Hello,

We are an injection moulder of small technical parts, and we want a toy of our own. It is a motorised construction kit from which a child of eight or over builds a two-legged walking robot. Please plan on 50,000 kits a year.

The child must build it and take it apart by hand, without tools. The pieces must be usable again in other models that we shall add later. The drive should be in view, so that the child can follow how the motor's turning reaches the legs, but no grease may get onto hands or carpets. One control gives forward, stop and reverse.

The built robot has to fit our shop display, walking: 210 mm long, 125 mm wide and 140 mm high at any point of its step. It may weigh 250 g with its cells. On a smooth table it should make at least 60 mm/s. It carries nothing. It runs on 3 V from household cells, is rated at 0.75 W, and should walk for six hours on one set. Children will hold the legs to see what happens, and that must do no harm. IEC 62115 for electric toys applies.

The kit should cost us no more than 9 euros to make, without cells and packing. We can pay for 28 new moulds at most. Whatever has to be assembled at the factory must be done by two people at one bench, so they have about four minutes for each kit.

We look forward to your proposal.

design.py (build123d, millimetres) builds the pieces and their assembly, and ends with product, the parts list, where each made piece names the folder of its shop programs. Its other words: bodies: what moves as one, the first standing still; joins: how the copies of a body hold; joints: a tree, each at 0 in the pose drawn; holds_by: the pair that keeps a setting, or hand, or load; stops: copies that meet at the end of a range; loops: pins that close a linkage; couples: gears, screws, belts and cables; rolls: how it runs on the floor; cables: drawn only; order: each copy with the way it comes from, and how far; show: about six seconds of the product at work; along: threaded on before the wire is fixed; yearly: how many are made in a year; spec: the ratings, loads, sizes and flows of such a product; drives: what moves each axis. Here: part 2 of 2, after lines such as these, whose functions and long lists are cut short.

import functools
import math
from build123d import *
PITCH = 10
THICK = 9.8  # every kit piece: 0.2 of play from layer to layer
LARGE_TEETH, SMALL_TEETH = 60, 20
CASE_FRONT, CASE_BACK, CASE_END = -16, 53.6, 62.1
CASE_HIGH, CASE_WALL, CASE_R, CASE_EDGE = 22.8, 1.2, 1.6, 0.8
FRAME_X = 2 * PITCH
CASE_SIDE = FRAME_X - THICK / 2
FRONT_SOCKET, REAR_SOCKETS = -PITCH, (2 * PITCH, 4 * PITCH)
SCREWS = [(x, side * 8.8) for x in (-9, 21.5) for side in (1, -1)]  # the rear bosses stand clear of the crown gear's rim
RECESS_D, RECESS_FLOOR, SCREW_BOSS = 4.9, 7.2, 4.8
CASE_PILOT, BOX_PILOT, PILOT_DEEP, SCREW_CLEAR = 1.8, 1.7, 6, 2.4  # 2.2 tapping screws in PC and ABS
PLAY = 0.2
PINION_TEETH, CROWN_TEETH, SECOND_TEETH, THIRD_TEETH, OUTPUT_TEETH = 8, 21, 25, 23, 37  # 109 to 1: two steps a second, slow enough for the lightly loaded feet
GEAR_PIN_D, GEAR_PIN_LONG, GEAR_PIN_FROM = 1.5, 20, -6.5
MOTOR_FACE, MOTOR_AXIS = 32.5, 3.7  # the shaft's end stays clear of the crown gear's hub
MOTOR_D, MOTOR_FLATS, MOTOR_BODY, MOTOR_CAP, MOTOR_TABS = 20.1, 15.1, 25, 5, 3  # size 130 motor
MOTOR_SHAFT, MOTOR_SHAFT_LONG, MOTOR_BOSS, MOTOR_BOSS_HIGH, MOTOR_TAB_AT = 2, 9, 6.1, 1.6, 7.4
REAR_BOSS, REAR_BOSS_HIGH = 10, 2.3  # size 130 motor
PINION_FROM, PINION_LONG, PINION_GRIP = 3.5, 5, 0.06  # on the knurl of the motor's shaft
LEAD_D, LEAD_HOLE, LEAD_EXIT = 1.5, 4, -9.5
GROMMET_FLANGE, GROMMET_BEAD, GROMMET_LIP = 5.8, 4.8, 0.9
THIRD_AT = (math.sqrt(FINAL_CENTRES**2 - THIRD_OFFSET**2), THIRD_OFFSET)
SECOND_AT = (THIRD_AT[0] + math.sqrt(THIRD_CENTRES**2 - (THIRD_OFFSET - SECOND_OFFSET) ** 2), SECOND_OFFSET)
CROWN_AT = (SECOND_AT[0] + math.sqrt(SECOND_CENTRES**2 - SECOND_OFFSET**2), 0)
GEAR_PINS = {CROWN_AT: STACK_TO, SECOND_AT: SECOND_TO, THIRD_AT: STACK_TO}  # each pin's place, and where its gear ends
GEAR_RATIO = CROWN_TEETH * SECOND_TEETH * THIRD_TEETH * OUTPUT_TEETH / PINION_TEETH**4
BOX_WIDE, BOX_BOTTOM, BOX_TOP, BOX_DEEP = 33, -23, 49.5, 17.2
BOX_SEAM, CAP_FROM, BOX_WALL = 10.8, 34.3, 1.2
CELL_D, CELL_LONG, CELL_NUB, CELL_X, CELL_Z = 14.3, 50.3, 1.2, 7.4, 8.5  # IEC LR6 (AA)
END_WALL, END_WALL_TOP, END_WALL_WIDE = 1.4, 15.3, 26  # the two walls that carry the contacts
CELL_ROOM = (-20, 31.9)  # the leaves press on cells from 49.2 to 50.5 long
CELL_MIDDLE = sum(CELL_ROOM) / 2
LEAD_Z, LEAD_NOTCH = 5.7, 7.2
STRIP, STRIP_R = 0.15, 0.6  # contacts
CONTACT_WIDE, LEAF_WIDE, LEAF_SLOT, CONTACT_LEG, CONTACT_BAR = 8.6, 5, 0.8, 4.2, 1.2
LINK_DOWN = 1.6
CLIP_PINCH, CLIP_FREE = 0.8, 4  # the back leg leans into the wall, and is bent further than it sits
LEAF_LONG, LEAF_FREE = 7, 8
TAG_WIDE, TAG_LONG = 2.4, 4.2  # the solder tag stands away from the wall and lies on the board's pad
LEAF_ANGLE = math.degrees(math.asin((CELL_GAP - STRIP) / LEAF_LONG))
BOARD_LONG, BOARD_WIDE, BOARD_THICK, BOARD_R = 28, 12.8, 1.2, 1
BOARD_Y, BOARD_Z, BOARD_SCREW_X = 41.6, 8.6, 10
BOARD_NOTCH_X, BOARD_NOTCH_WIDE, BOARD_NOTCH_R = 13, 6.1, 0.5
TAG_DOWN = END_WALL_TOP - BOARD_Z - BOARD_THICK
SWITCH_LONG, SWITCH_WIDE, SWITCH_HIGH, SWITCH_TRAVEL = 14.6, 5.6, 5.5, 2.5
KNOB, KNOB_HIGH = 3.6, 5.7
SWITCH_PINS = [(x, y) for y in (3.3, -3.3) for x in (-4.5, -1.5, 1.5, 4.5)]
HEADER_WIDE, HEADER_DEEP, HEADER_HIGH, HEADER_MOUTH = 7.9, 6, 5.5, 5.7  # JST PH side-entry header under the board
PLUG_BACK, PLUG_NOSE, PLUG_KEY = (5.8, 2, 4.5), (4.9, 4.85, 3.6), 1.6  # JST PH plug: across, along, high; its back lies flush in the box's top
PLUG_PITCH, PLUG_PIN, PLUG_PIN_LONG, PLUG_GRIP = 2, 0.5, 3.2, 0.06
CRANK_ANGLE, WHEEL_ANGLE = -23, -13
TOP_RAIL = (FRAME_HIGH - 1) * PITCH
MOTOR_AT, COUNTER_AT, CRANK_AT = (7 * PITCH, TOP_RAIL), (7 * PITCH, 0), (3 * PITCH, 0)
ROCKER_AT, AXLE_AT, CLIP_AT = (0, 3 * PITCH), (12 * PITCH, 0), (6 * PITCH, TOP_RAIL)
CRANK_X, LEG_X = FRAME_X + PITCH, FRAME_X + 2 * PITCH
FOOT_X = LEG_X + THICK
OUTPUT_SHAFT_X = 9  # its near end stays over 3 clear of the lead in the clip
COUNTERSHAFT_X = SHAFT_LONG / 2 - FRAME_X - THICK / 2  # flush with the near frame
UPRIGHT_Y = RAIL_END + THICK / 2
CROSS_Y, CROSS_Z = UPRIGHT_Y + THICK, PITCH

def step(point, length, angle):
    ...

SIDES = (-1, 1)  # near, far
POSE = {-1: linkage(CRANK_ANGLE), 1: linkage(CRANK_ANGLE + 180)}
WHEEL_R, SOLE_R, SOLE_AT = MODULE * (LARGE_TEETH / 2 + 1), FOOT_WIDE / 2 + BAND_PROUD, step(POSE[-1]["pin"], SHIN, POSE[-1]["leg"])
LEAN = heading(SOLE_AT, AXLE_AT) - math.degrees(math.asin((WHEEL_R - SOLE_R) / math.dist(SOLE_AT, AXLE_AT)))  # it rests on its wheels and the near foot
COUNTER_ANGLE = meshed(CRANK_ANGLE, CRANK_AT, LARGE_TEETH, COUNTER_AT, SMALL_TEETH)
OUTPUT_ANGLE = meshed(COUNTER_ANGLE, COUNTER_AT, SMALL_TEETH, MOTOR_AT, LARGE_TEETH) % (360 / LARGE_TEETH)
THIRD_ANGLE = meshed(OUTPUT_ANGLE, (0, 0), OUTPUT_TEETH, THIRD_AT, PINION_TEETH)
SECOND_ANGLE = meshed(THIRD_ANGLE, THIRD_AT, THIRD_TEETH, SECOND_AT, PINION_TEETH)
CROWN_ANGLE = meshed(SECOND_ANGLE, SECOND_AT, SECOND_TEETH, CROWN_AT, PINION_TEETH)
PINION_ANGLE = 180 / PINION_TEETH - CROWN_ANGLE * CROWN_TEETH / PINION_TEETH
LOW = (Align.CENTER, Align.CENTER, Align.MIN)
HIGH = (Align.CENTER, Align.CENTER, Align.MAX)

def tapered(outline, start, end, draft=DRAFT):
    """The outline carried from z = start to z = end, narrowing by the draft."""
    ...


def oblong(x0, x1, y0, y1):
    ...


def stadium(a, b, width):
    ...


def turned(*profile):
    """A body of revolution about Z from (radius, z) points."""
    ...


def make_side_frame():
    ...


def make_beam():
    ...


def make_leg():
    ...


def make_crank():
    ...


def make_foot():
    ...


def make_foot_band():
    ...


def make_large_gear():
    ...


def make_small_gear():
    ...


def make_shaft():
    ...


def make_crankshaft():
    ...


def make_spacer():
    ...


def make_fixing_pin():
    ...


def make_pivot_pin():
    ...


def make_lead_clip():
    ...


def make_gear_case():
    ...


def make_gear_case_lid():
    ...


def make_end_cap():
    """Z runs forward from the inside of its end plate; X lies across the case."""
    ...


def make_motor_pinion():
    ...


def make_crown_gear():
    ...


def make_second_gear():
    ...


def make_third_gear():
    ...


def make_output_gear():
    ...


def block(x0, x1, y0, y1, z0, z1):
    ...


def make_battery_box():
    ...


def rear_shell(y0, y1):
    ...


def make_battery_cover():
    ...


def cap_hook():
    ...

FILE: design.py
def make_switch_cap():
    with BuildSketch() as window:
        with Locations((0, BOARD_Y)):
            RectangleRounded(KNOB + 2 * SWITCH_TRAVEL + 1, KNOB + 0.6, 0.4)
    with BuildPart() as cap:
        add(rear_shell(CAP_FROM + 0.05, BOX_TOP + 1))
        add(tapered(window.sketch, BOX_DEEP, BOX_DEEP - BOX_WALL), mode=Mode.SUBTRACT)
        add(tapered(oblong(-LEAD_NOTCH / 2 + 0.05, LEAD_NOTCH / 2 - 0.05, BOX_TOP - BOX_WALL, BOX_TOP), BOX_SEAM, LEAD_Z + PLUG_BACK[2] / 2 + PLAY))  # closes the notch behind the plug
        with Locations(*[Location((0, BOARD_Y), angle) for angle in (0, 180)]):
            add(cap_hook())
    return cap.part


def strip_section(*corners):
    """The strip, seen from its edge, along a middle line with bends at its corners."""
    with BuildSketch(Plane.YZ) as section:
        with BuildLine():
            FilletPolyline(*corners, radius=STRIP_R + STRIP / 2)
        trace(line_width=STRIP)
    return section.sketch


def contact_clip():
    """A saddle over the top of a wall (y = 0 is the wall's face, z = 0 its top), with a leaf toward the cell at +y."""
    back, front, top = -END_WALL - STRIP / 2, STRIP / 2, STRIP / 2
    root = (front, -STRIP_R - CONTACT_BAR)
    with BuildPart() as clip:
        extrude(strip_section(step((back, top), CONTACT_LEG + top, CLIP_PINCH - 90), (back, top), (front, top), (front, -CONTACT_LEG)), CONTACT_WIDE / 2, both=True)
        add(block(-LEAF_WIDE / 2 - LEAF_SLOT, LEAF_WIDE / 2 + LEAF_SLOT, -0.1, 1, root[1] + 0.4, -CONTACT_LEG), mode=Mode.SUBTRACT)
        extrude(strip_section((front, root[1] + 0.4), root, step(root, LEAF_LONG, LEAF_ANGLE - 90)), LEAF_WIDE / 2, both=True)
    return clip.part


def make_terminal_contact():
    top = (-END_WALL - STRIP / 2, STRIP / 2)
    corner = step(top, TAG_DOWN, CLIP_PINCH - 90)
    with BuildPart() as contact:
        add(contact_clip())
        extrude(strip_section(step(top, CONTACT_LEG, CLIP_PINCH - 90), corner, step(corner, TAG_LONG, 180)), TAG_WIDE / 2, both=True)
    return contact.part


def make_bridge_contact():
    with BuildPart() as contact:
        with GridLocations(2 * CELL_X, 0, 2, 1):
            add(contact_clip())
        link = CELL_X - CONTACT_WIDE / 2
        add(block(-link, link, 0, STRIP, -STRIP_R - LINK_DOWN, -CONTACT_LEG))
    return contact.part


def make_switch_board():
    with BuildPart() as board:
        with BuildSketch():
            RectangleRounded(BOARD_LONG, BOARD_WIDE, BOARD_R)
            with GridLocations(2 * BOARD_NOTCH_X + BOARD_NOTCH_WIDE, 0, 2, 1):
                RectangleRounded(BOARD_NOTCH_WIDE, BOARD_NOTCH_WIDE, BOARD_NOTCH_R, mode=Mode.SUBTRACT)
            with GridLocations(2 * BOARD_SCREW_X, 0, 2, 1):
                Circle(SCREW_CLEAR / 2, mode=Mode.SUBTRACT)
        extrude(amount=BOARD_THICK)
    return board.part


# ================================================================ bought parts
def motor_outline(diameter, z):
    with BuildSketch(Plane.XY.offset(z)) as outline:
        Circle(diameter / 2)
        Rectangle(diameter + 1, MOTOR_FLATS + diameter - MOTOR_D, mode=Mode.INTERSECT)
    return outline.sketch


def make_motor():
    with BuildPart() as motor:
        extrude(motor_outline(MOTOR_D, 0), MOTOR_CAP - MOTOR_BODY)
        fillet(motor.faces().sort_by(Axis.Z)[-1].edges(), 0.9)
        extrude(motor_outline(MOTOR_D - 1, MOTOR_CAP - MOTOR_BODY), -MOTOR_CAP)
        Cylinder(MOTOR_BOSS / 2, MOTOR_BOSS_HIGH, align=LOW)
        Cylinder(MOTOR_SHAFT / 2 + 0.02, 2 * MOTOR_BOSS_HIGH + 2, mode=Mode.SUBTRACT)
        with Locations((0, 0, -MOTOR_BODY)):
            Cylinder(REAR_BOSS / 2, REAR_BOSS_HIGH, align=HIGH)
            with GridLocations(2 * MOTOR_TAB_AT, 0, 2, 1):
                Box(0.4, 2, MOTOR_TABS, align=HIGH)
    return motor.part


def make_motor_shaft():
    with BuildPart() as shaft:
        with Locations((0, 0, MOTOR_SHAFT_LONG)):
            Cylinder(MOTOR_SHAFT / 2, MOTOR_SHAFT_LONG + MOTOR_BOSS_HIGH + 0.9, align=HIGH)
        chamfer(shaft.edges().group_by(Axis.Z)[-1], 0.2)
    return shaft.part


def make_lead_grommet():
    """Moulded on the lead; its flange takes a pull on the lead from inside the end cap."""
    neck, outside = LEAD_HOLE / 2, -CASE_WALL - GROMMET_LIP
    with BuildPart() as grommet:
        add(turned((0, GROMMET_LIP), (GROMMET_FLANGE / 2, GROMMET_LIP), (GROMMET_FLANGE / 2, 0), (neck, 0), (neck, -CASE_WALL), (GROMMET_BEAD / 2, -CASE_WALL), (neck, outside), (0, outside)))
        extrude(stadium((-LEAD_D / 2, 0), (LEAD_D / 2, 0), LEAD_D), -outside, both=True, mode=Mode.SUBTRACT)
    return grommet.part


def plug_nose(grip=0):
    """From y = 0 inward along -Y; a key on one side lets it in one way round only, and the header's two pins enter it."""
    wide, long, high = PLUG_NOSE
    with BuildPart() as nose:
        add(block((grip - wide) / 2, (wide - grip) / 2, -long, 0, -high / 2, high / 2))
        add(block(-PLUG_KEY / 2, PLUG_KEY / 2, -long, 0, -PLUG_BACK[2] / 2, 0))
        with Locations(*[(side * PLUG_PITCH / 2, PLUG_PIN_LONG / 2 - long, 0) for side in SIDES]):
            Box(PLUG_PIN, PLUG_PIN_LONG, PLUG_PIN, mode=Mode.SUBTRACT)
    return nose.part


def make_lead_plug():
    with BuildPart() as plug:
        with Locations((0, PLUG_BACK[1] / 2, 0)):
            Box(*PLUG_BACK)
        add(plug_nose())
        with Locations(*[Location((side * PLUG_PITCH / 2, 0, 0), (-90, 0, 0)) for side in SIDES]):
            Cylinder(LEAD_D / 2 + 0.05, PLUG_BACK[1], align=LOW, mode=Mode.SUBTRACT)
    return plug.part


def make_lead_socket():
    seat = BOARD_Z - LEAD_Z
    with BuildPart() as socket:
        add(block(-HEADER_WIDE / 2, HEADER_WIDE / 2, -HEADER_DEEP, 0, seat - HEADER_HIGH, seat))
        add(plug_nose(PLUG_GRIP), mode=Mode.SUBTRACT)
        with Locations(*[(side * PLUG_PITCH / 2, -HEADER_DEEP - 1.3, seat) for side in SIDES]):
            Box(PLUG_PIN, 2.6, PLUG_PIN, align=HIGH)
    return socket.part


def make_gear_pin():
    with BuildPart() as pin:
        Cylinder(GEAR_PIN_D / 2, GEAR_PIN_LONG, align=LOW)
        chamfer(pin.edges().filter_by(GeomType.CIRCLE), 0.15)
    return pin.part


def tapping_screw(length):
    with BuildPart() as screw:
        add(turned((0, -length), (0.2, -length), (1.1, 1.76 - length), (1.1, 0), (2.1, 0), (2.1, 1.06), (1.4, 1.8), (0, 1.8)))
        with Locations((0, 0, 1.8)):
            Box(2.2, 0.5, 1, align=HIGH, mode=Mode.SUBTRACT)
            Box(0.5, 2.2, 1, align=HIGH, mode=Mode.SUBTRACT)
    return screw.part


def make_case_screw():
    return tapping_screw(9.5)


def make_board_screw():
    return tapping_screw(6.5)


def make_cell():
    with BuildPart() as cell:
        Cylinder(CELL_D / 2, CELL_LONG - CELL_NUB, align=LOW)
        chamfer(cell.edges().filter_by(GeomType.CIRCLE), 0.45)
        Cylinder(2.55, CELL_LONG, align=LOW)
    return cell.part


def make_switch():
    with BuildPart() as switch:
        Box(SWITCH_LONG, SWITCH_WIDE, SWITCH_HIGH, align=LOW)
        with Locations((0, 0, SWITCH_HIGH)):
            Box(KNOB + 2 * SWITCH_TRAVEL, KNOB + 0.1, 2, align=HIGH, mode=Mode.SUBTRACT)
        with Locations(*SWITCH_PINS):
            Box(0.8, 1.4, 0.25, align=LOW)
    return switch.part


def make_switch_knob():
    with BuildPart() as knob:
        with Locations((0, 0, SWITCH_HIGH - 1.95)):
            Box(KNOB, KNOB, KNOB_HIGH + 1.95, align=LOW)
        chamfer(knob.edges().group_by(Axis.Z)[-1], 0.3)
    return knob.part


# ================================================================ places
STANDING = Location((0, AXLE_AT[0], WHEEL_R), (-LEAN, 0, 0)) * Location((0, -AXLE_AT[0], 0))


def world(place, *point):
    return tuple((place * Location(point)).position)


def spot(x, at):
    return world(STANDING, x, *at)


def across(x, at, angle=0, outward=1):
    """A piece whose Z lies across the robot, turned by an angle from +y toward +z."""
    return STANDING * Location(Plane((x, *at), x_dir=(0, *step((0, 0), 1, angle)), z_dir=(outward, 0, 0)))


def lengthwise(x, y, z, x_dir=(1, 0, 0)):
    return STANDING * Location(Plane((x, y, z), x_dir=x_dir, z_dir=(0, 1, 0)))


def on_leg(side, down):
    """The point of a leg that far below its crank pin."""
    return step(POSE[side]["pin"], down, POSE[side]["leg"])


CASE = across(0, MOTOR_AT)
MOTOR = CASE * Location(Plane((MOTOR_FACE, 0, MOTOR_AXIS), x_dir=(0, 0, -1), z_dir=(-1, 0, 0)))
END_CAP = CASE * Location(Plane((CASE_END - CASE_WALL, 0, 0), x_dir=(0, 0, 1), z_dir=(-1, 0, 0)))
BOX = lengthwise(0, CROSS_Y + THICK / 2, CROSS_Z, (-1, 0, 0))
BOARD = BOX * Location((0, BOARD_Y, BOARD_Z))
SWITCH = BOARD * Location((0, 0, BOARD_THICK))
PLUG = BOX * Location((0, BOARD_Y + HEADER_MOUTH, LEAD_Z))

if __name__ == "__main__":
    frame, beam, leg, crank, foot, band = make_side_frame(), make_beam(), make_leg(), make_crank(), make_foot(), make_foot_band()
    large_gear, small_gear, shaft, spacer = make_large_gear(), make_small_gear(), make_shaft(), make_spacer()
    fixing_pin, pivot_pin, gear_pin = make_fixing_pin(), make_pivot_pin(), make_gear_pin()
    case_screw, board_screw, cell, terminal = make_case_screw(), make_board_screw(), make_cell(), make_terminal_contact()
    assembly = Compound(children=[
        *[across(side * FRAME_X, (0, 0)) * frame for side in SIDES],  # Side frame
        *[across(side * CRANK_X, step(ROCKER_AT, PITCH, POSE[side]["rocker"]), POSE[side]["rocker"]) * beam for side in SIDES],  # Beam
        *[lengthwise(side * FRAME_X, UPRIGHT_Y, TOP_RAIL / 2, (0, 0, 1)) * beam for side in SIDES],  # Beam
        lengthwise(0, CROSS_Y, CROSS_Z) * beam,  # Beam-5
        *[across(side * LEG_X, POSE[side]["pin"], POSE[side]["leg"]) * leg for side in SIDES],  # Leg
        *[across(side * CRANK_X, CRANK_AT, CRANK_ANGLE, side) * crank for side in SIDES],  # Crank
        *[across(side * FOOT_X, on_leg(side, 3 * PITCH), POSE[side]["leg"]) * foot for side in SIDES],  # Foot
        *[across(side * FOOT_X, on_leg(side, 3 * PITCH), POSE[side]["leg"]) * band for side in SIDES],  # Foot band
        across(CRANK_X, MOTOR_AT, OUTPUT_ANGLE) * large_gear,  # Large gear-1
        across(0, CRANK_AT, CRANK_ANGLE) * large_gear,  # Large gear-2
        *[across(side * CRANK_X, AXLE_AT, WHEEL_ANGLE, side) * large_gear for side in SIDES],  # Large gear
        *[across(x, COUNTER_AT, COUNTER_ANGLE) * small_gear for x in (0, CRANK_X)],  # Small gear
        across(OUTPUT_SHAFT_X, MOTOR_AT, OUTPUT_ANGLE) * shaft,  # Shaft-1
        across(COUNTERSHAFT_X, COUNTER_AT, COUNTER_ANGLE) * shaft,  # Shaft-2
        across(0, AXLE_AT, WHEEL_ANGLE) * shaft,  # Shaft-3
        across(0, CRANK_AT, CRANK_ANGLE) * make_crankshaft(),  # Crankshaft-1
        *[across(PITCH, at) * spacer for at in (COUNTER_AT, CRANK_AT)],  # Spacer
        *[across(side * (FRAME_X + PITCH / 2), ROCKER_AT, 10 * side) * pivot_pin for side in SIDES],  # Pivot pin
        *[across(side * (CRANK_X + PITCH / 2), POSE[side][at], POSE[side]["leg"]) * pivot_pin for side in SIDES for at in ("knee", "pin")],  # Pivot pin
        *[across(side * (LEG_X + THICK / 2), on_leg(side, k * PITCH), POSE[side]["leg"] + 90) * fixing_pin for side in SIDES for k in (2, 4)],  # Fixing pin
        *[CASE * Location((x, 0, -CASE_SIDE), turn) * fixing_pin for x, turn in zip(REAR_SOCKETS, (0, 45))],  # Fixing pin
        *[lengthwise(side * FRAME_X, UPRIGHT_Y + THICK / 2, CROSS_Z) * fixing_pin for side in SIDES],  # Fixing pin
        across(-FRAME_X - THICK / 2, CLIP_AT) * make_lead_clip(),  # Lead clip-1
        CASE * make_gear_case(),  # Gear case-1
        CASE * make_gear_case_lid(),  # Gear case lid-1
        END_CAP * make_end_cap(),  # End cap-1
        END_CAP * Location((LEAD_EXIT, 0, 0)) * make_lead_grommet(),  # Lead grommet-1
        MOTOR * make_motor(),  # Motor-1
        MOTOR * make_motor_shaft(),  # Motor shaft-1
        MOTOR * Location((0, 0, PINION_FROM), PINION_ANGLE) * make_motor_pinion(),  # Motor pinion-1
        CASE * Location(CROWN_AT, CROWN_ANGLE) * make_crown_gear(),  # Crown gear-1
        CASE * Location(SECOND_AT, SECOND_ANGLE) * make_second_gear(),  # Second gear-1
        CASE * Location(THIRD_AT, THIRD_ANGLE) * make_third_gear(),  # Third gear-1
        CASE * Location((0, 0), OUTPUT_ANGLE) * make_output_gear(),  # Output gear-1
        *[CASE * Location((*at, GEAR_PIN_FROM)) * gear_pin for at in GEAR_PINS],  # Gear pin
        *[CASE * Location((*at, -RECESS_FLOOR), (180, 0, 0)) * case_screw for at in SCREWS],  # Case screw
        BOX * make_battery_box(),  # Battery box-1
        BOX * make_battery_cover(),  # Battery cover-1
        BOX * make_switch_cap(),  # Switch cap-1
        BOX * Location((0, CELL_ROOM[0], END_WALL_TOP)) * make_bridge_contact(),  # Bridge contact-1
        *[BOX * Location((side * CELL_X, CELL_ROOM[1], END_WALL_TOP), 180) * terminal for side in SIDES],  # Terminal contact
        *[BOX * Location((side * CELL_X, CELL_MIDDLE - side * CELL_LONG / 2, CELL_Z), (-90 * side, 0, 0)) * cell for side in SIDES],  # Cell
        BOARD * make_switch_board(),  # Switch board-1
        SWITCH * make_switch(),  # Switch-1
        SWITCH * make_switch_knob(),  # Switch knob-1
        PLUG * make_lead_socket(),  # Lead socket-1
        PLUG * make_lead_plug(),  # Lead plug-1
        *[SWITCH * Location((side * BOARD_SCREW_X, 0, 0)) * board_screw for side in SIDES],  # Board screw
    ])


# ================================================================ wiring
def wire(diameter, finish, points):
    """A wire on the frame, smooth through the points."""
    points = [Vector(p) for p in points]
    ways = [(b - a).normalized() for a, b in zip(points, points[1:])]
    tangents = [ways[0], *[(a + b).normalized() for a, b in zip(ways, ways[1:])], ways[-1]]
    return {"d": diameter, "finish": finish, "through": [["frame", tuple(p), tuple(t)] for p, t in zip(points, tangents)]}


# the twin lead outside: x, y, height above the bottom rail, and the angle in plan at which its cores lie side by side
LEAD_ROUTE = [(0, 148.8, 62.1, 0), (-0.3, 144.5, 63.2, 0), (-1, 140, 60.8, 0), (-2, 137, 55.5, 0), (-2.8, 135.3, 46, 0), (-3, 135, 34, 0), (-5, 129, 24.5, 0), (-11, 113, 20.3, -10),
              (-19, 90, 22.5, -30), (-24, 75, 27.5, -60), (-26.4, 68, 35, -90), (-26.4, 68, 44.5, -90), (-25, 75, 51, -120), (-22, 87, 55.5, -150), (-17, 103, 58, -170), (-12, 120, 57, -180),
              (-10, 133, 53, -180), (-10, 138.5, 48, -180), (-10, 138, 42.3, -180)]


def lead_core(side):
    in_plug = [(-side * PLUG_PITCH / 2, y, 0) for y in (0, PLUG_BACK[1] - 0.5)]
    outside = [world(STANDING, *step((x, y), side * LEAD_D / 2, angle), z) for x, y, z, angle in LEAD_ROUTE]
    tab = MOTOR_FACE + MOTOR_BODY + 1
    if side < 0:
        to_tab = [(tab + 0.1, 0, LEAD_EXIT + 2.6), (tab, 0, MOTOR_AXIS - MOTOR_TAB_AT - 0.2)]
    else:
        to_tab = [(tab, 2.2, LEAD_EXIT - 0.4), (tab, 6.2, LEAD_EXIT + 5), (tab, 7.6, MOTOR_AXIS), (tab, 5.5, MOTOR_AXIS + 5.4), (tab, 1, MOTOR_AXIS + MOTOR_TAB_AT)]
    in_grommet = [(x, 0, LEAD_EXIT - side * LEAD_D / 2) for x in (CASE_END + GROMMET_LIP, CASE_END - CASE_WALL / 2, CASE_END - CASE_WALL - GROMMET_LIP)]
    return wire(LEAD_D, "#d5d8e6 plastic", [world(PLUG, *p) for p in in_plug] + outside + [world(CASE, *p) for p in in_grommet + to_tab])


# ================================================================ product
X, NEAR, FAR = (1, 0, 0), (-1, 0, 0), (1, 0, 0)
REAR, UP, FRONT, DOWN = ((0, *step((0, 0), 1, angle - LEAN)) for angle in (0, 90, 180, -90))
VOLTS, MOTOR_OHMS, IDLE_AMPS, IDLE_RPM, MOTOR_NM_PER_AMP = 3, 3.5, 0.09, 8200, 0.0027  # the slow winding of the size 130 motor
WALKING_AMPS, FUSE_HOLD_AMPS = 0.16, 0.25
SUPPLY_OHMS = 0.3 + 1 + 0.1  # cells, fuse, and contacts with switch and lead
STALL_AMPS = VOLTS / (MOTOR_OHMS + SUPPLY_OHMS)
OUTPUT_NM_PER_AMP = MOTOR_NM_PER_AMP * GEAR_RATIO * 0.9**4
RATED_RPM = IDLE_RPM * VOLTS * (1 - FUSE_HOLD_AMPS / STALL_AMPS) / (VOLTS - IDLE_AMPS * MOTOR_OHMS) / GEAR_RATIO  # at the most that the fuse holds for good
STRIDE = 46  # each half turn of the crankshaft
MOTOR_NAME = "small brushed DC motor 130, 3 V, 8200 rpm, 3.5 ohm, knurled 2 mm shaft"
SWITCH_NAME = "slide switch DP3T, on-off-on, surface-mount, 14.6 x 5.6, 2.5 mm travel, 1 A 6 V DC"
GREY, BLUE, ORANGE, YELLOW, LIME = "#b9bcc0 plastic", "#4aa3e8 plastic", "#e87d18 plastic", "#e0c410 plastic", "#d6de1e plastic"
DARK, PALE, SMOKED = "#48484a plastic", "#e4e4e0 plastic", "#141414 smoked clear plastic"


def made(name, material, finish, **more):
    return {name: {"folder": name.lower().replace(" ", "_"), "material": material, "finish": finish, **more}}


def hinge(name, on, moves, at, axis=X):
    return {"name": name, "type": "hinge", "on": on, "moves": moves, "at": at, "axis": axis}


def put(copies, way=None, travel=30):
    return {"put": copies.split(", "), **({"from": way, "travel": travel} if way else {})}


def leg_steps(side):
    k, out = (1, NEAR) if side < 0 else (2, FAR)
    return [
        put(f"Crank-{k}", out), put(f"Pivot pin-{k}", out), put(f"Beam-{k}", out), put(f"Pivot pin-{2 * k + 1}, Pivot pin-{2 * k + 2}", out),
        {"group": f"leg {k}", "steps": [put(f"Leg-{k}"), put(f"Fixing pin-{2 * k - 1}, Fixing pin-{2 * k}", out),
                                        {"group": f"foot {k}", "steps": [put(f"Foot-{k}"), {"put": [f"Foot band-{k}"], "in_place": "poured"}]},  # injected over the foot in a second mould
                                        put(f"@foot {k}", out)]},
        put(f"@leg {k}", out),
    ]


product = {
    "name": "Two-legged walker of a motorised construction kit",
    "yearly": 50000,
    "pieces": {
        **made("Side frame", "PP", GREY), **made("Beam", "PP", BLUE), **made("Leg", "PP", ORANGE), **made("Crank", "PP", YELLOW),
        **made("Foot", "PP", BLUE), **made("Foot band", "TPE", "#4a4a4a rubber"), **made("Large gear", "PP", LIME), **made("Small gear", "PP", BLUE),
        **made("Shaft", "acetal (POM)", DARK), **made("Crankshaft", "acetal (POM)", DARK, folder="shaft"), **made("Spacer", "PP", DARK),
        **made("Pivot pin", "acetal (POM)", YELLOW, flexible=True), **made("Fixing pin", "acetal (POM)", ORANGE), **made("Lead clip", "PP", "#1fb0ea plastic"),
        **made("Gear case", "PC", SMOKED), **made("Gear case lid", "PC", SMOKED), **made("End cap", "PC", SMOKED),
        **made("Motor pinion", "acetal (POM)", PALE), **made("Crown gear", "PA6", PALE), **made("Second gear", "acetal (POM)", PALE),
        **made("Third gear", "PA6", PALE), **made("Output gear", "acetal (POM)", PALE),
        **made("Battery box", "ABS", DARK), **made("Battery cover", "ABS", DARK), **made("Switch cap", "ABS", ORANGE),
        **made("Bridge contact", "stainless spring steel 301", "nickel", flexible=True), **made("Terminal contact", "stainless spring steel 301", "nickel", flexible=True),
        **made("Switch board", "FR4", "green"),
        "Motor": {"bought": MOTOR_NAME, "material": "steel", "finish": "zinc steel", "grams": 16.6},
        "Motor shaft": {"bought": MOTOR_NAME, "material": "steel", "finish": "steel", "grams": 0.27},
        "Switch": {"bought": SWITCH_NAME, "material": "zinc steel", "finish": "zinc steel", "grams": 1},
        "Switch knob": {"bought": SWITCH_NAME, "material": "pom", "finish": "black plastic", "grams": 0.15},
        "Lead socket": {"bought": "JST PH header S2B-PH-SM4-TB, 2 pins, side entry, 2 A", "material": "PA6", "finish": "ivory plastic", "grams": 0.3},
        "Lead plug": {"bought": "JST PH plug PHR-2, keyed, 2 A, crimped on the twin lead", "material": "PA6", "finish": DARK, "grams": 0.1},
        "Lead grommet": {"bought": "strain relief for a 4 mm hole, moulded on the twin lead", "material": "rubber", "finish": "#d5d8e6 rubber", "grams": 0.05},
        "Cell": {"bought": "CELL AA", "grams": 23},
        "Gear pin": {"bought": "ISO2338 1.5x20"},
        "Case screw": {"bought": "TAPPING 2.2x9.5", "finish": "blackened steel"},
        "Board screw": {"bought": "TAPPING 2.2x6.5"},
    },
    "bodies": {  # spacers lie loose on their shafts, and each pivot pin is free to turn in both its beams
        "frame": ["Side frame-1", "Side frame-2"],
        "rotor": ["Motor shaft-1", "Motor pinion-1"],
        "crown gear": ["Crown gear-1"],
        "second gear": ["Second gear-1"],
        "third gear": ["Third gear-1"],
        "output shaft": ["Output gear-1", "Shaft-1", "Large gear-1"],
        "countershaft": ["Shaft-2", "Small gear-1", "Small gear-2", "Spacer-1"],
        "crankshaft": ["Crankshaft-1", "Large gear-2", "Crank-1", "Crank-2", "Spacer-2"],
        "near rocker": ["Beam-1", "Pivot pin-1"],
        "far rocker": ["Beam-2", "Pivot pin-2"],
        "near leg": ["Leg-1", "Foot-1", "Foot band-1", "Fixing pin-1", "Fixing pin-2", "Pivot pin-3", "Pivot pin-4"],
        "far leg": ["Leg-2", "Foot-2", "Foot band-2", "Fixing pin-3", "Fixing pin-4", "Pivot pin-5", "Pivot pin-6"],
        "rear axle": ["Shaft-3", "Large gear-3", "Large gear-4"],
        "switch knob": ["Switch knob-1"],
    },

    "joins": [
        *[[a, b, "press"] for a, others in {
            "Motor shaft-1": ["Motor pinion-1"],
            "Gear case-1": ["Side frame-2"],
            "Shaft-1": ["Output gear-1", "Large gear-1"],
            "Shaft-2": ["Small gear-1", "Small gear-2"],
            "Shaft-3": ["Large gear-3", "Large gear-4"],
            "Crankshaft-1": ["Large gear-2", "Crank-1", "Crank-2"],
            "Fixing pin-1": ["Leg-1", "Foot-1"], "Fixing pin-2": ["Leg-1", "Foot-1"],
            "Fixing pin-3": ["Leg-2", "Foot-2"], "Fixing pin-4": ["Leg-2", "Foot-2"],
            "Fixing pin-5": ["Side frame-1", "Gear case lid-1"], "Fixing pin-6": ["Side frame-1", "Gear case lid-1"],
            "Fixing pin-7": ["Beam-3", "Beam-5"], "Fixing pin-8": ["Beam-4", "Beam-5"],
            "Side frame-1": ["Beam-3"], "Side frame-2": ["Beam-4"],
            "Lead clip-1": ["Side frame-1"], "Battery box-1": ["Beam-5"], "Lead plug-1": ["Lead socket-1"],
        }.items() for b in others],
        *[[f"Pivot pin-{k}", piece, "snap"] for k, piece in enumerate(("Beam-1", "Beam-2", "Leg-1", "Leg-1", "Leg-2", "Leg-2"), 1)],
        *[[f"Foot band-{k}", f"Foot-{k}", "overmould"] for k in (1, 2)],
        *[[contact, "Battery box-1", "clamp"] for contact in ("Bridge contact-1", "Terminal contact-1", "Terminal contact-2")],
        *[[part, "Switch board-1", "solder"] for part in ("Switch-1", "Lead socket-1", "Terminal contact-1", "Terminal contact-2")],
        ["Battery box-1", "Beam-5", "snap"],
        ["Switch cap-1", "Switch board-1", "snap"],
        ["Battery cover-1", "Battery box-1", "snap"],
        ["Lead grommet-1", "End cap-1", "snap"],
    ],
    "joints": [
        hinge("motor output", "frame", "output shaft", spot(0, MOTOR_AT)),
        hinge("third gear", "frame", "third gear", world(CASE, *THIRD_AT, 0)),
        hinge("second gear", "frame", "second gear", world(CASE, *SECOND_AT, 0)),
        hinge("crown gear", "frame", "crown gear", world(CASE, *CROWN_AT, 0)),
        hinge("rotor", "frame", "rotor", world(MOTOR, 0, 0, 0), FRONT),
        hinge("countershaft", "frame", "countershaft", spot(0, COUNTER_AT)),
        hinge("crankshaft", "frame", "crankshaft", spot(0, CRANK_AT)),
        *[hinge(f"{name} crank pin", "crankshaft", f"{name} leg", spot(side * (CRANK_X + PITCH / 2), POSE[side]["pin"])) for side, name in zip(SIDES, ("near", "far"))],
        *[hinge(f"{name} rocker", "frame", f"{name} rocker", spot(side * (FRAME_X + PITCH / 2), ROCKER_AT)) for side, name in zip(SIDES, ("near", "far"))],
        hinge("rear axle", "frame", "rear axle", spot(0, AXLE_AT)),
        {"name": "switch", "type": "slide", "on": "frame", "moves": "switch knob", "at": world(SWITCH, 0, 0, SWITCH_HIGH), "axis": X, "range": [-SWITCH_TRAVEL, SWITCH_TRAVEL], "holds_by": ["Switch-1", "Switch knob-1"]},
    ],
    "stops": [{"joint": "switch", "at": side * SWITCH_TRAVEL, "between": ["Switch knob-1", "Switch-1"]} for side in SIDES],
    "loops": [{"between": [f"{name} leg", f"{name} rocker"], "at": spot(side * (CRANK_X + PITCH / 2), POSE[side]["knee"]), "axis": X} for side, name in zip(SIDES, ("near", "far"))],
    "couples": [
        {"follows": "countershaft", "drive": "motor output", "ratio": -LARGE_TEETH / SMALL_TEETH, "between": ["Small gear-2", "Large gear-1"]},
        {"follows": "crankshaft", "drive": "countershaft", "ratio": -SMALL_TEETH / LARGE_TEETH, "between": ["Large gear-2", "Small gear-1"]},
        {"follows": "third gear", "drive": "motor output", "ratio": -OUTPUT_TEETH / PINION_TEETH, "between": ["Third gear-1", "Output gear-1"]},
        {"follows": "second gear", "drive": "third gear", "ratio": -THIRD_TEETH / PINION_TEETH, "between": ["Second gear-1", "Third gear-1"]},
        {"follows": "crown gear", "drive": "second gear", "ratio": -SECOND_TEETH / PINION_TEETH, "between": ["Crown gear-1", "Second gear-1"]},
        {"follows": "rotor", "drive": "crown gear", "ratio": -CROWN_TEETH / PINION_TEETH, "between": ["Motor pinion-1", "Crown gear-1"]},
    ],
    "rolls": {"along": [0, -1, 0], "wheels": [["rear axle", "Large gear-3"], ["rear axle", "Large gear-4"]]},
    "drives": [{"joint": "motor output", "by": ["Motor-1", "Motor shaft-1"], "rated": round((FUSE_HOLD_AMPS - IDLE_AMPS) * OUTPUT_NM_PER_AMP, 3),
                "peak": round((STALL_AMPS - IDLE_AMPS) * OUTPUT_NM_PER_AMP, 2), "speed": round(6 * RATED_RPM)}],
    # One rail: 3 V from two AA cells in series. Walking takes about 0.16 A, at 62 rpm of the cranks; a stall takes 0.61 A through cells, fuse and winding.
    # Cells -> terminal contacts -> their tags -> switch board (resettable fuse, reversing switch, 100 nF) -> socket and keyed plug -> twin lead -> motor.
    # The fuse holds 0.25 A and trips from 0.5 A, so it opens on a stall and on a short in lead or socket.
    # The switch's middle position opens both poles and is the stop. There is no brake, encoder or sensor.
    "cables": [lead_core(side) for side in SIDES],
    "order": [
        put("Side frame-2"),
        {"group": "gearmotor", "steps": [
            put("Gear case-1"), put("Gear pin-1, Gear pin-2, Gear pin-3", NEAR),
            {"group": "motor", "steps": [put("Motor-1, Motor shaft-1"), put("Motor pinion-1", FRONT, 12),
                                         {"group": "end cap", "steps": [put("End cap-1"), put("Lead grommet-1", FRONT, 15)]}, put("@end cap", REAR, 15)]},
            put("@motor", NEAR), put("Output gear-1", NEAR, 40), put("Crown gear-1", NEAR), put("Third gear-1", NEAR), put("Second gear-1", NEAR),
            put("Gear case lid-1", NEAR), put("Case screw-1, Case screw-2, Case screw-3, Case screw-4", NEAR)]},
        put("@gearmotor", NEAR),
        put("Fixing pin-5, Fixing pin-6", NEAR),
        {"group": "crankshaft", "steps": [put("Crankshaft-1"), put("Large gear-2", FAR, 45), put("Spacer-2", FAR, 35)]},
        put("@crankshaft", NEAR, 70),
        {"group": "countershaft", "steps": [put("Shaft-2"), put("Small gear-1", NEAR, 35), put("Spacer-1", FAR, 35)]},
        put("@countershaft", NEAR, 70),
        put("Side frame-1", NEAR),
        put("Shaft-1", FAR, 65), put("Small gear-2", FAR), put("Large gear-1", FAR),
        put("Shaft-3", NEAR, 65), put("Large gear-3", NEAR), put("Large gear-4", FAR),
        *leg_steps(-1), *leg_steps(1),
        put("Beam-3, Beam-4", REAR), put("Fixing pin-7, Fixing pin-8", REAR), put("Beam-5", REAR),
        {"group": "battery box", "steps": [
            put("Battery box-1"),
            {"group": "board", "steps": [put("Switch board-1"), put("Switch-1, Switch knob-1", REAR, 10), put("Lead socket-1", FRONT, 10)]},
            put("@board", REAR, 20), put("Board screw-1, Board screw-2", REAR, 20),
            put("Bridge contact-1, Terminal contact-1, Terminal contact-2", REAR, 20)]},
        put("@battery box", REAR), put("Switch cap-1", REAR, 20),
        put("Lead plug-1", UP, 15),  # gearmotor and box are wired and tested apart; the lead is passed round the near top rail by its plug
        put("Lead clip-1", NEAR),
        put("Cell-1, Cell-2", REAR, 20), put("Battery cover-1", DOWN, 65),
    ],
    "show": [
        {"move": {"switch": SWITCH_TRAVEL}, "seconds": 0.4},
        {"move": {"motor output": 1080, "roll": 6 * STRIDE}, "seconds": 3.7, "steady": True},
        {"move": {"switch": -SWITCH_TRAVEL}, "seconds": 0.4},
        {"move": {"motor output": 720, "roll": 4 * STRIDE}, "seconds": 1.25, "steady": True},
        {"move": {"switch": 0}, "seconds": 0.4},
    ],
    "spec": {"size": [110, 190, 117], "grams": 210, "volts": VOLTS, "watts": VOLTS * FUSE_HOLD_AMPS, "run_hours": 6},
}
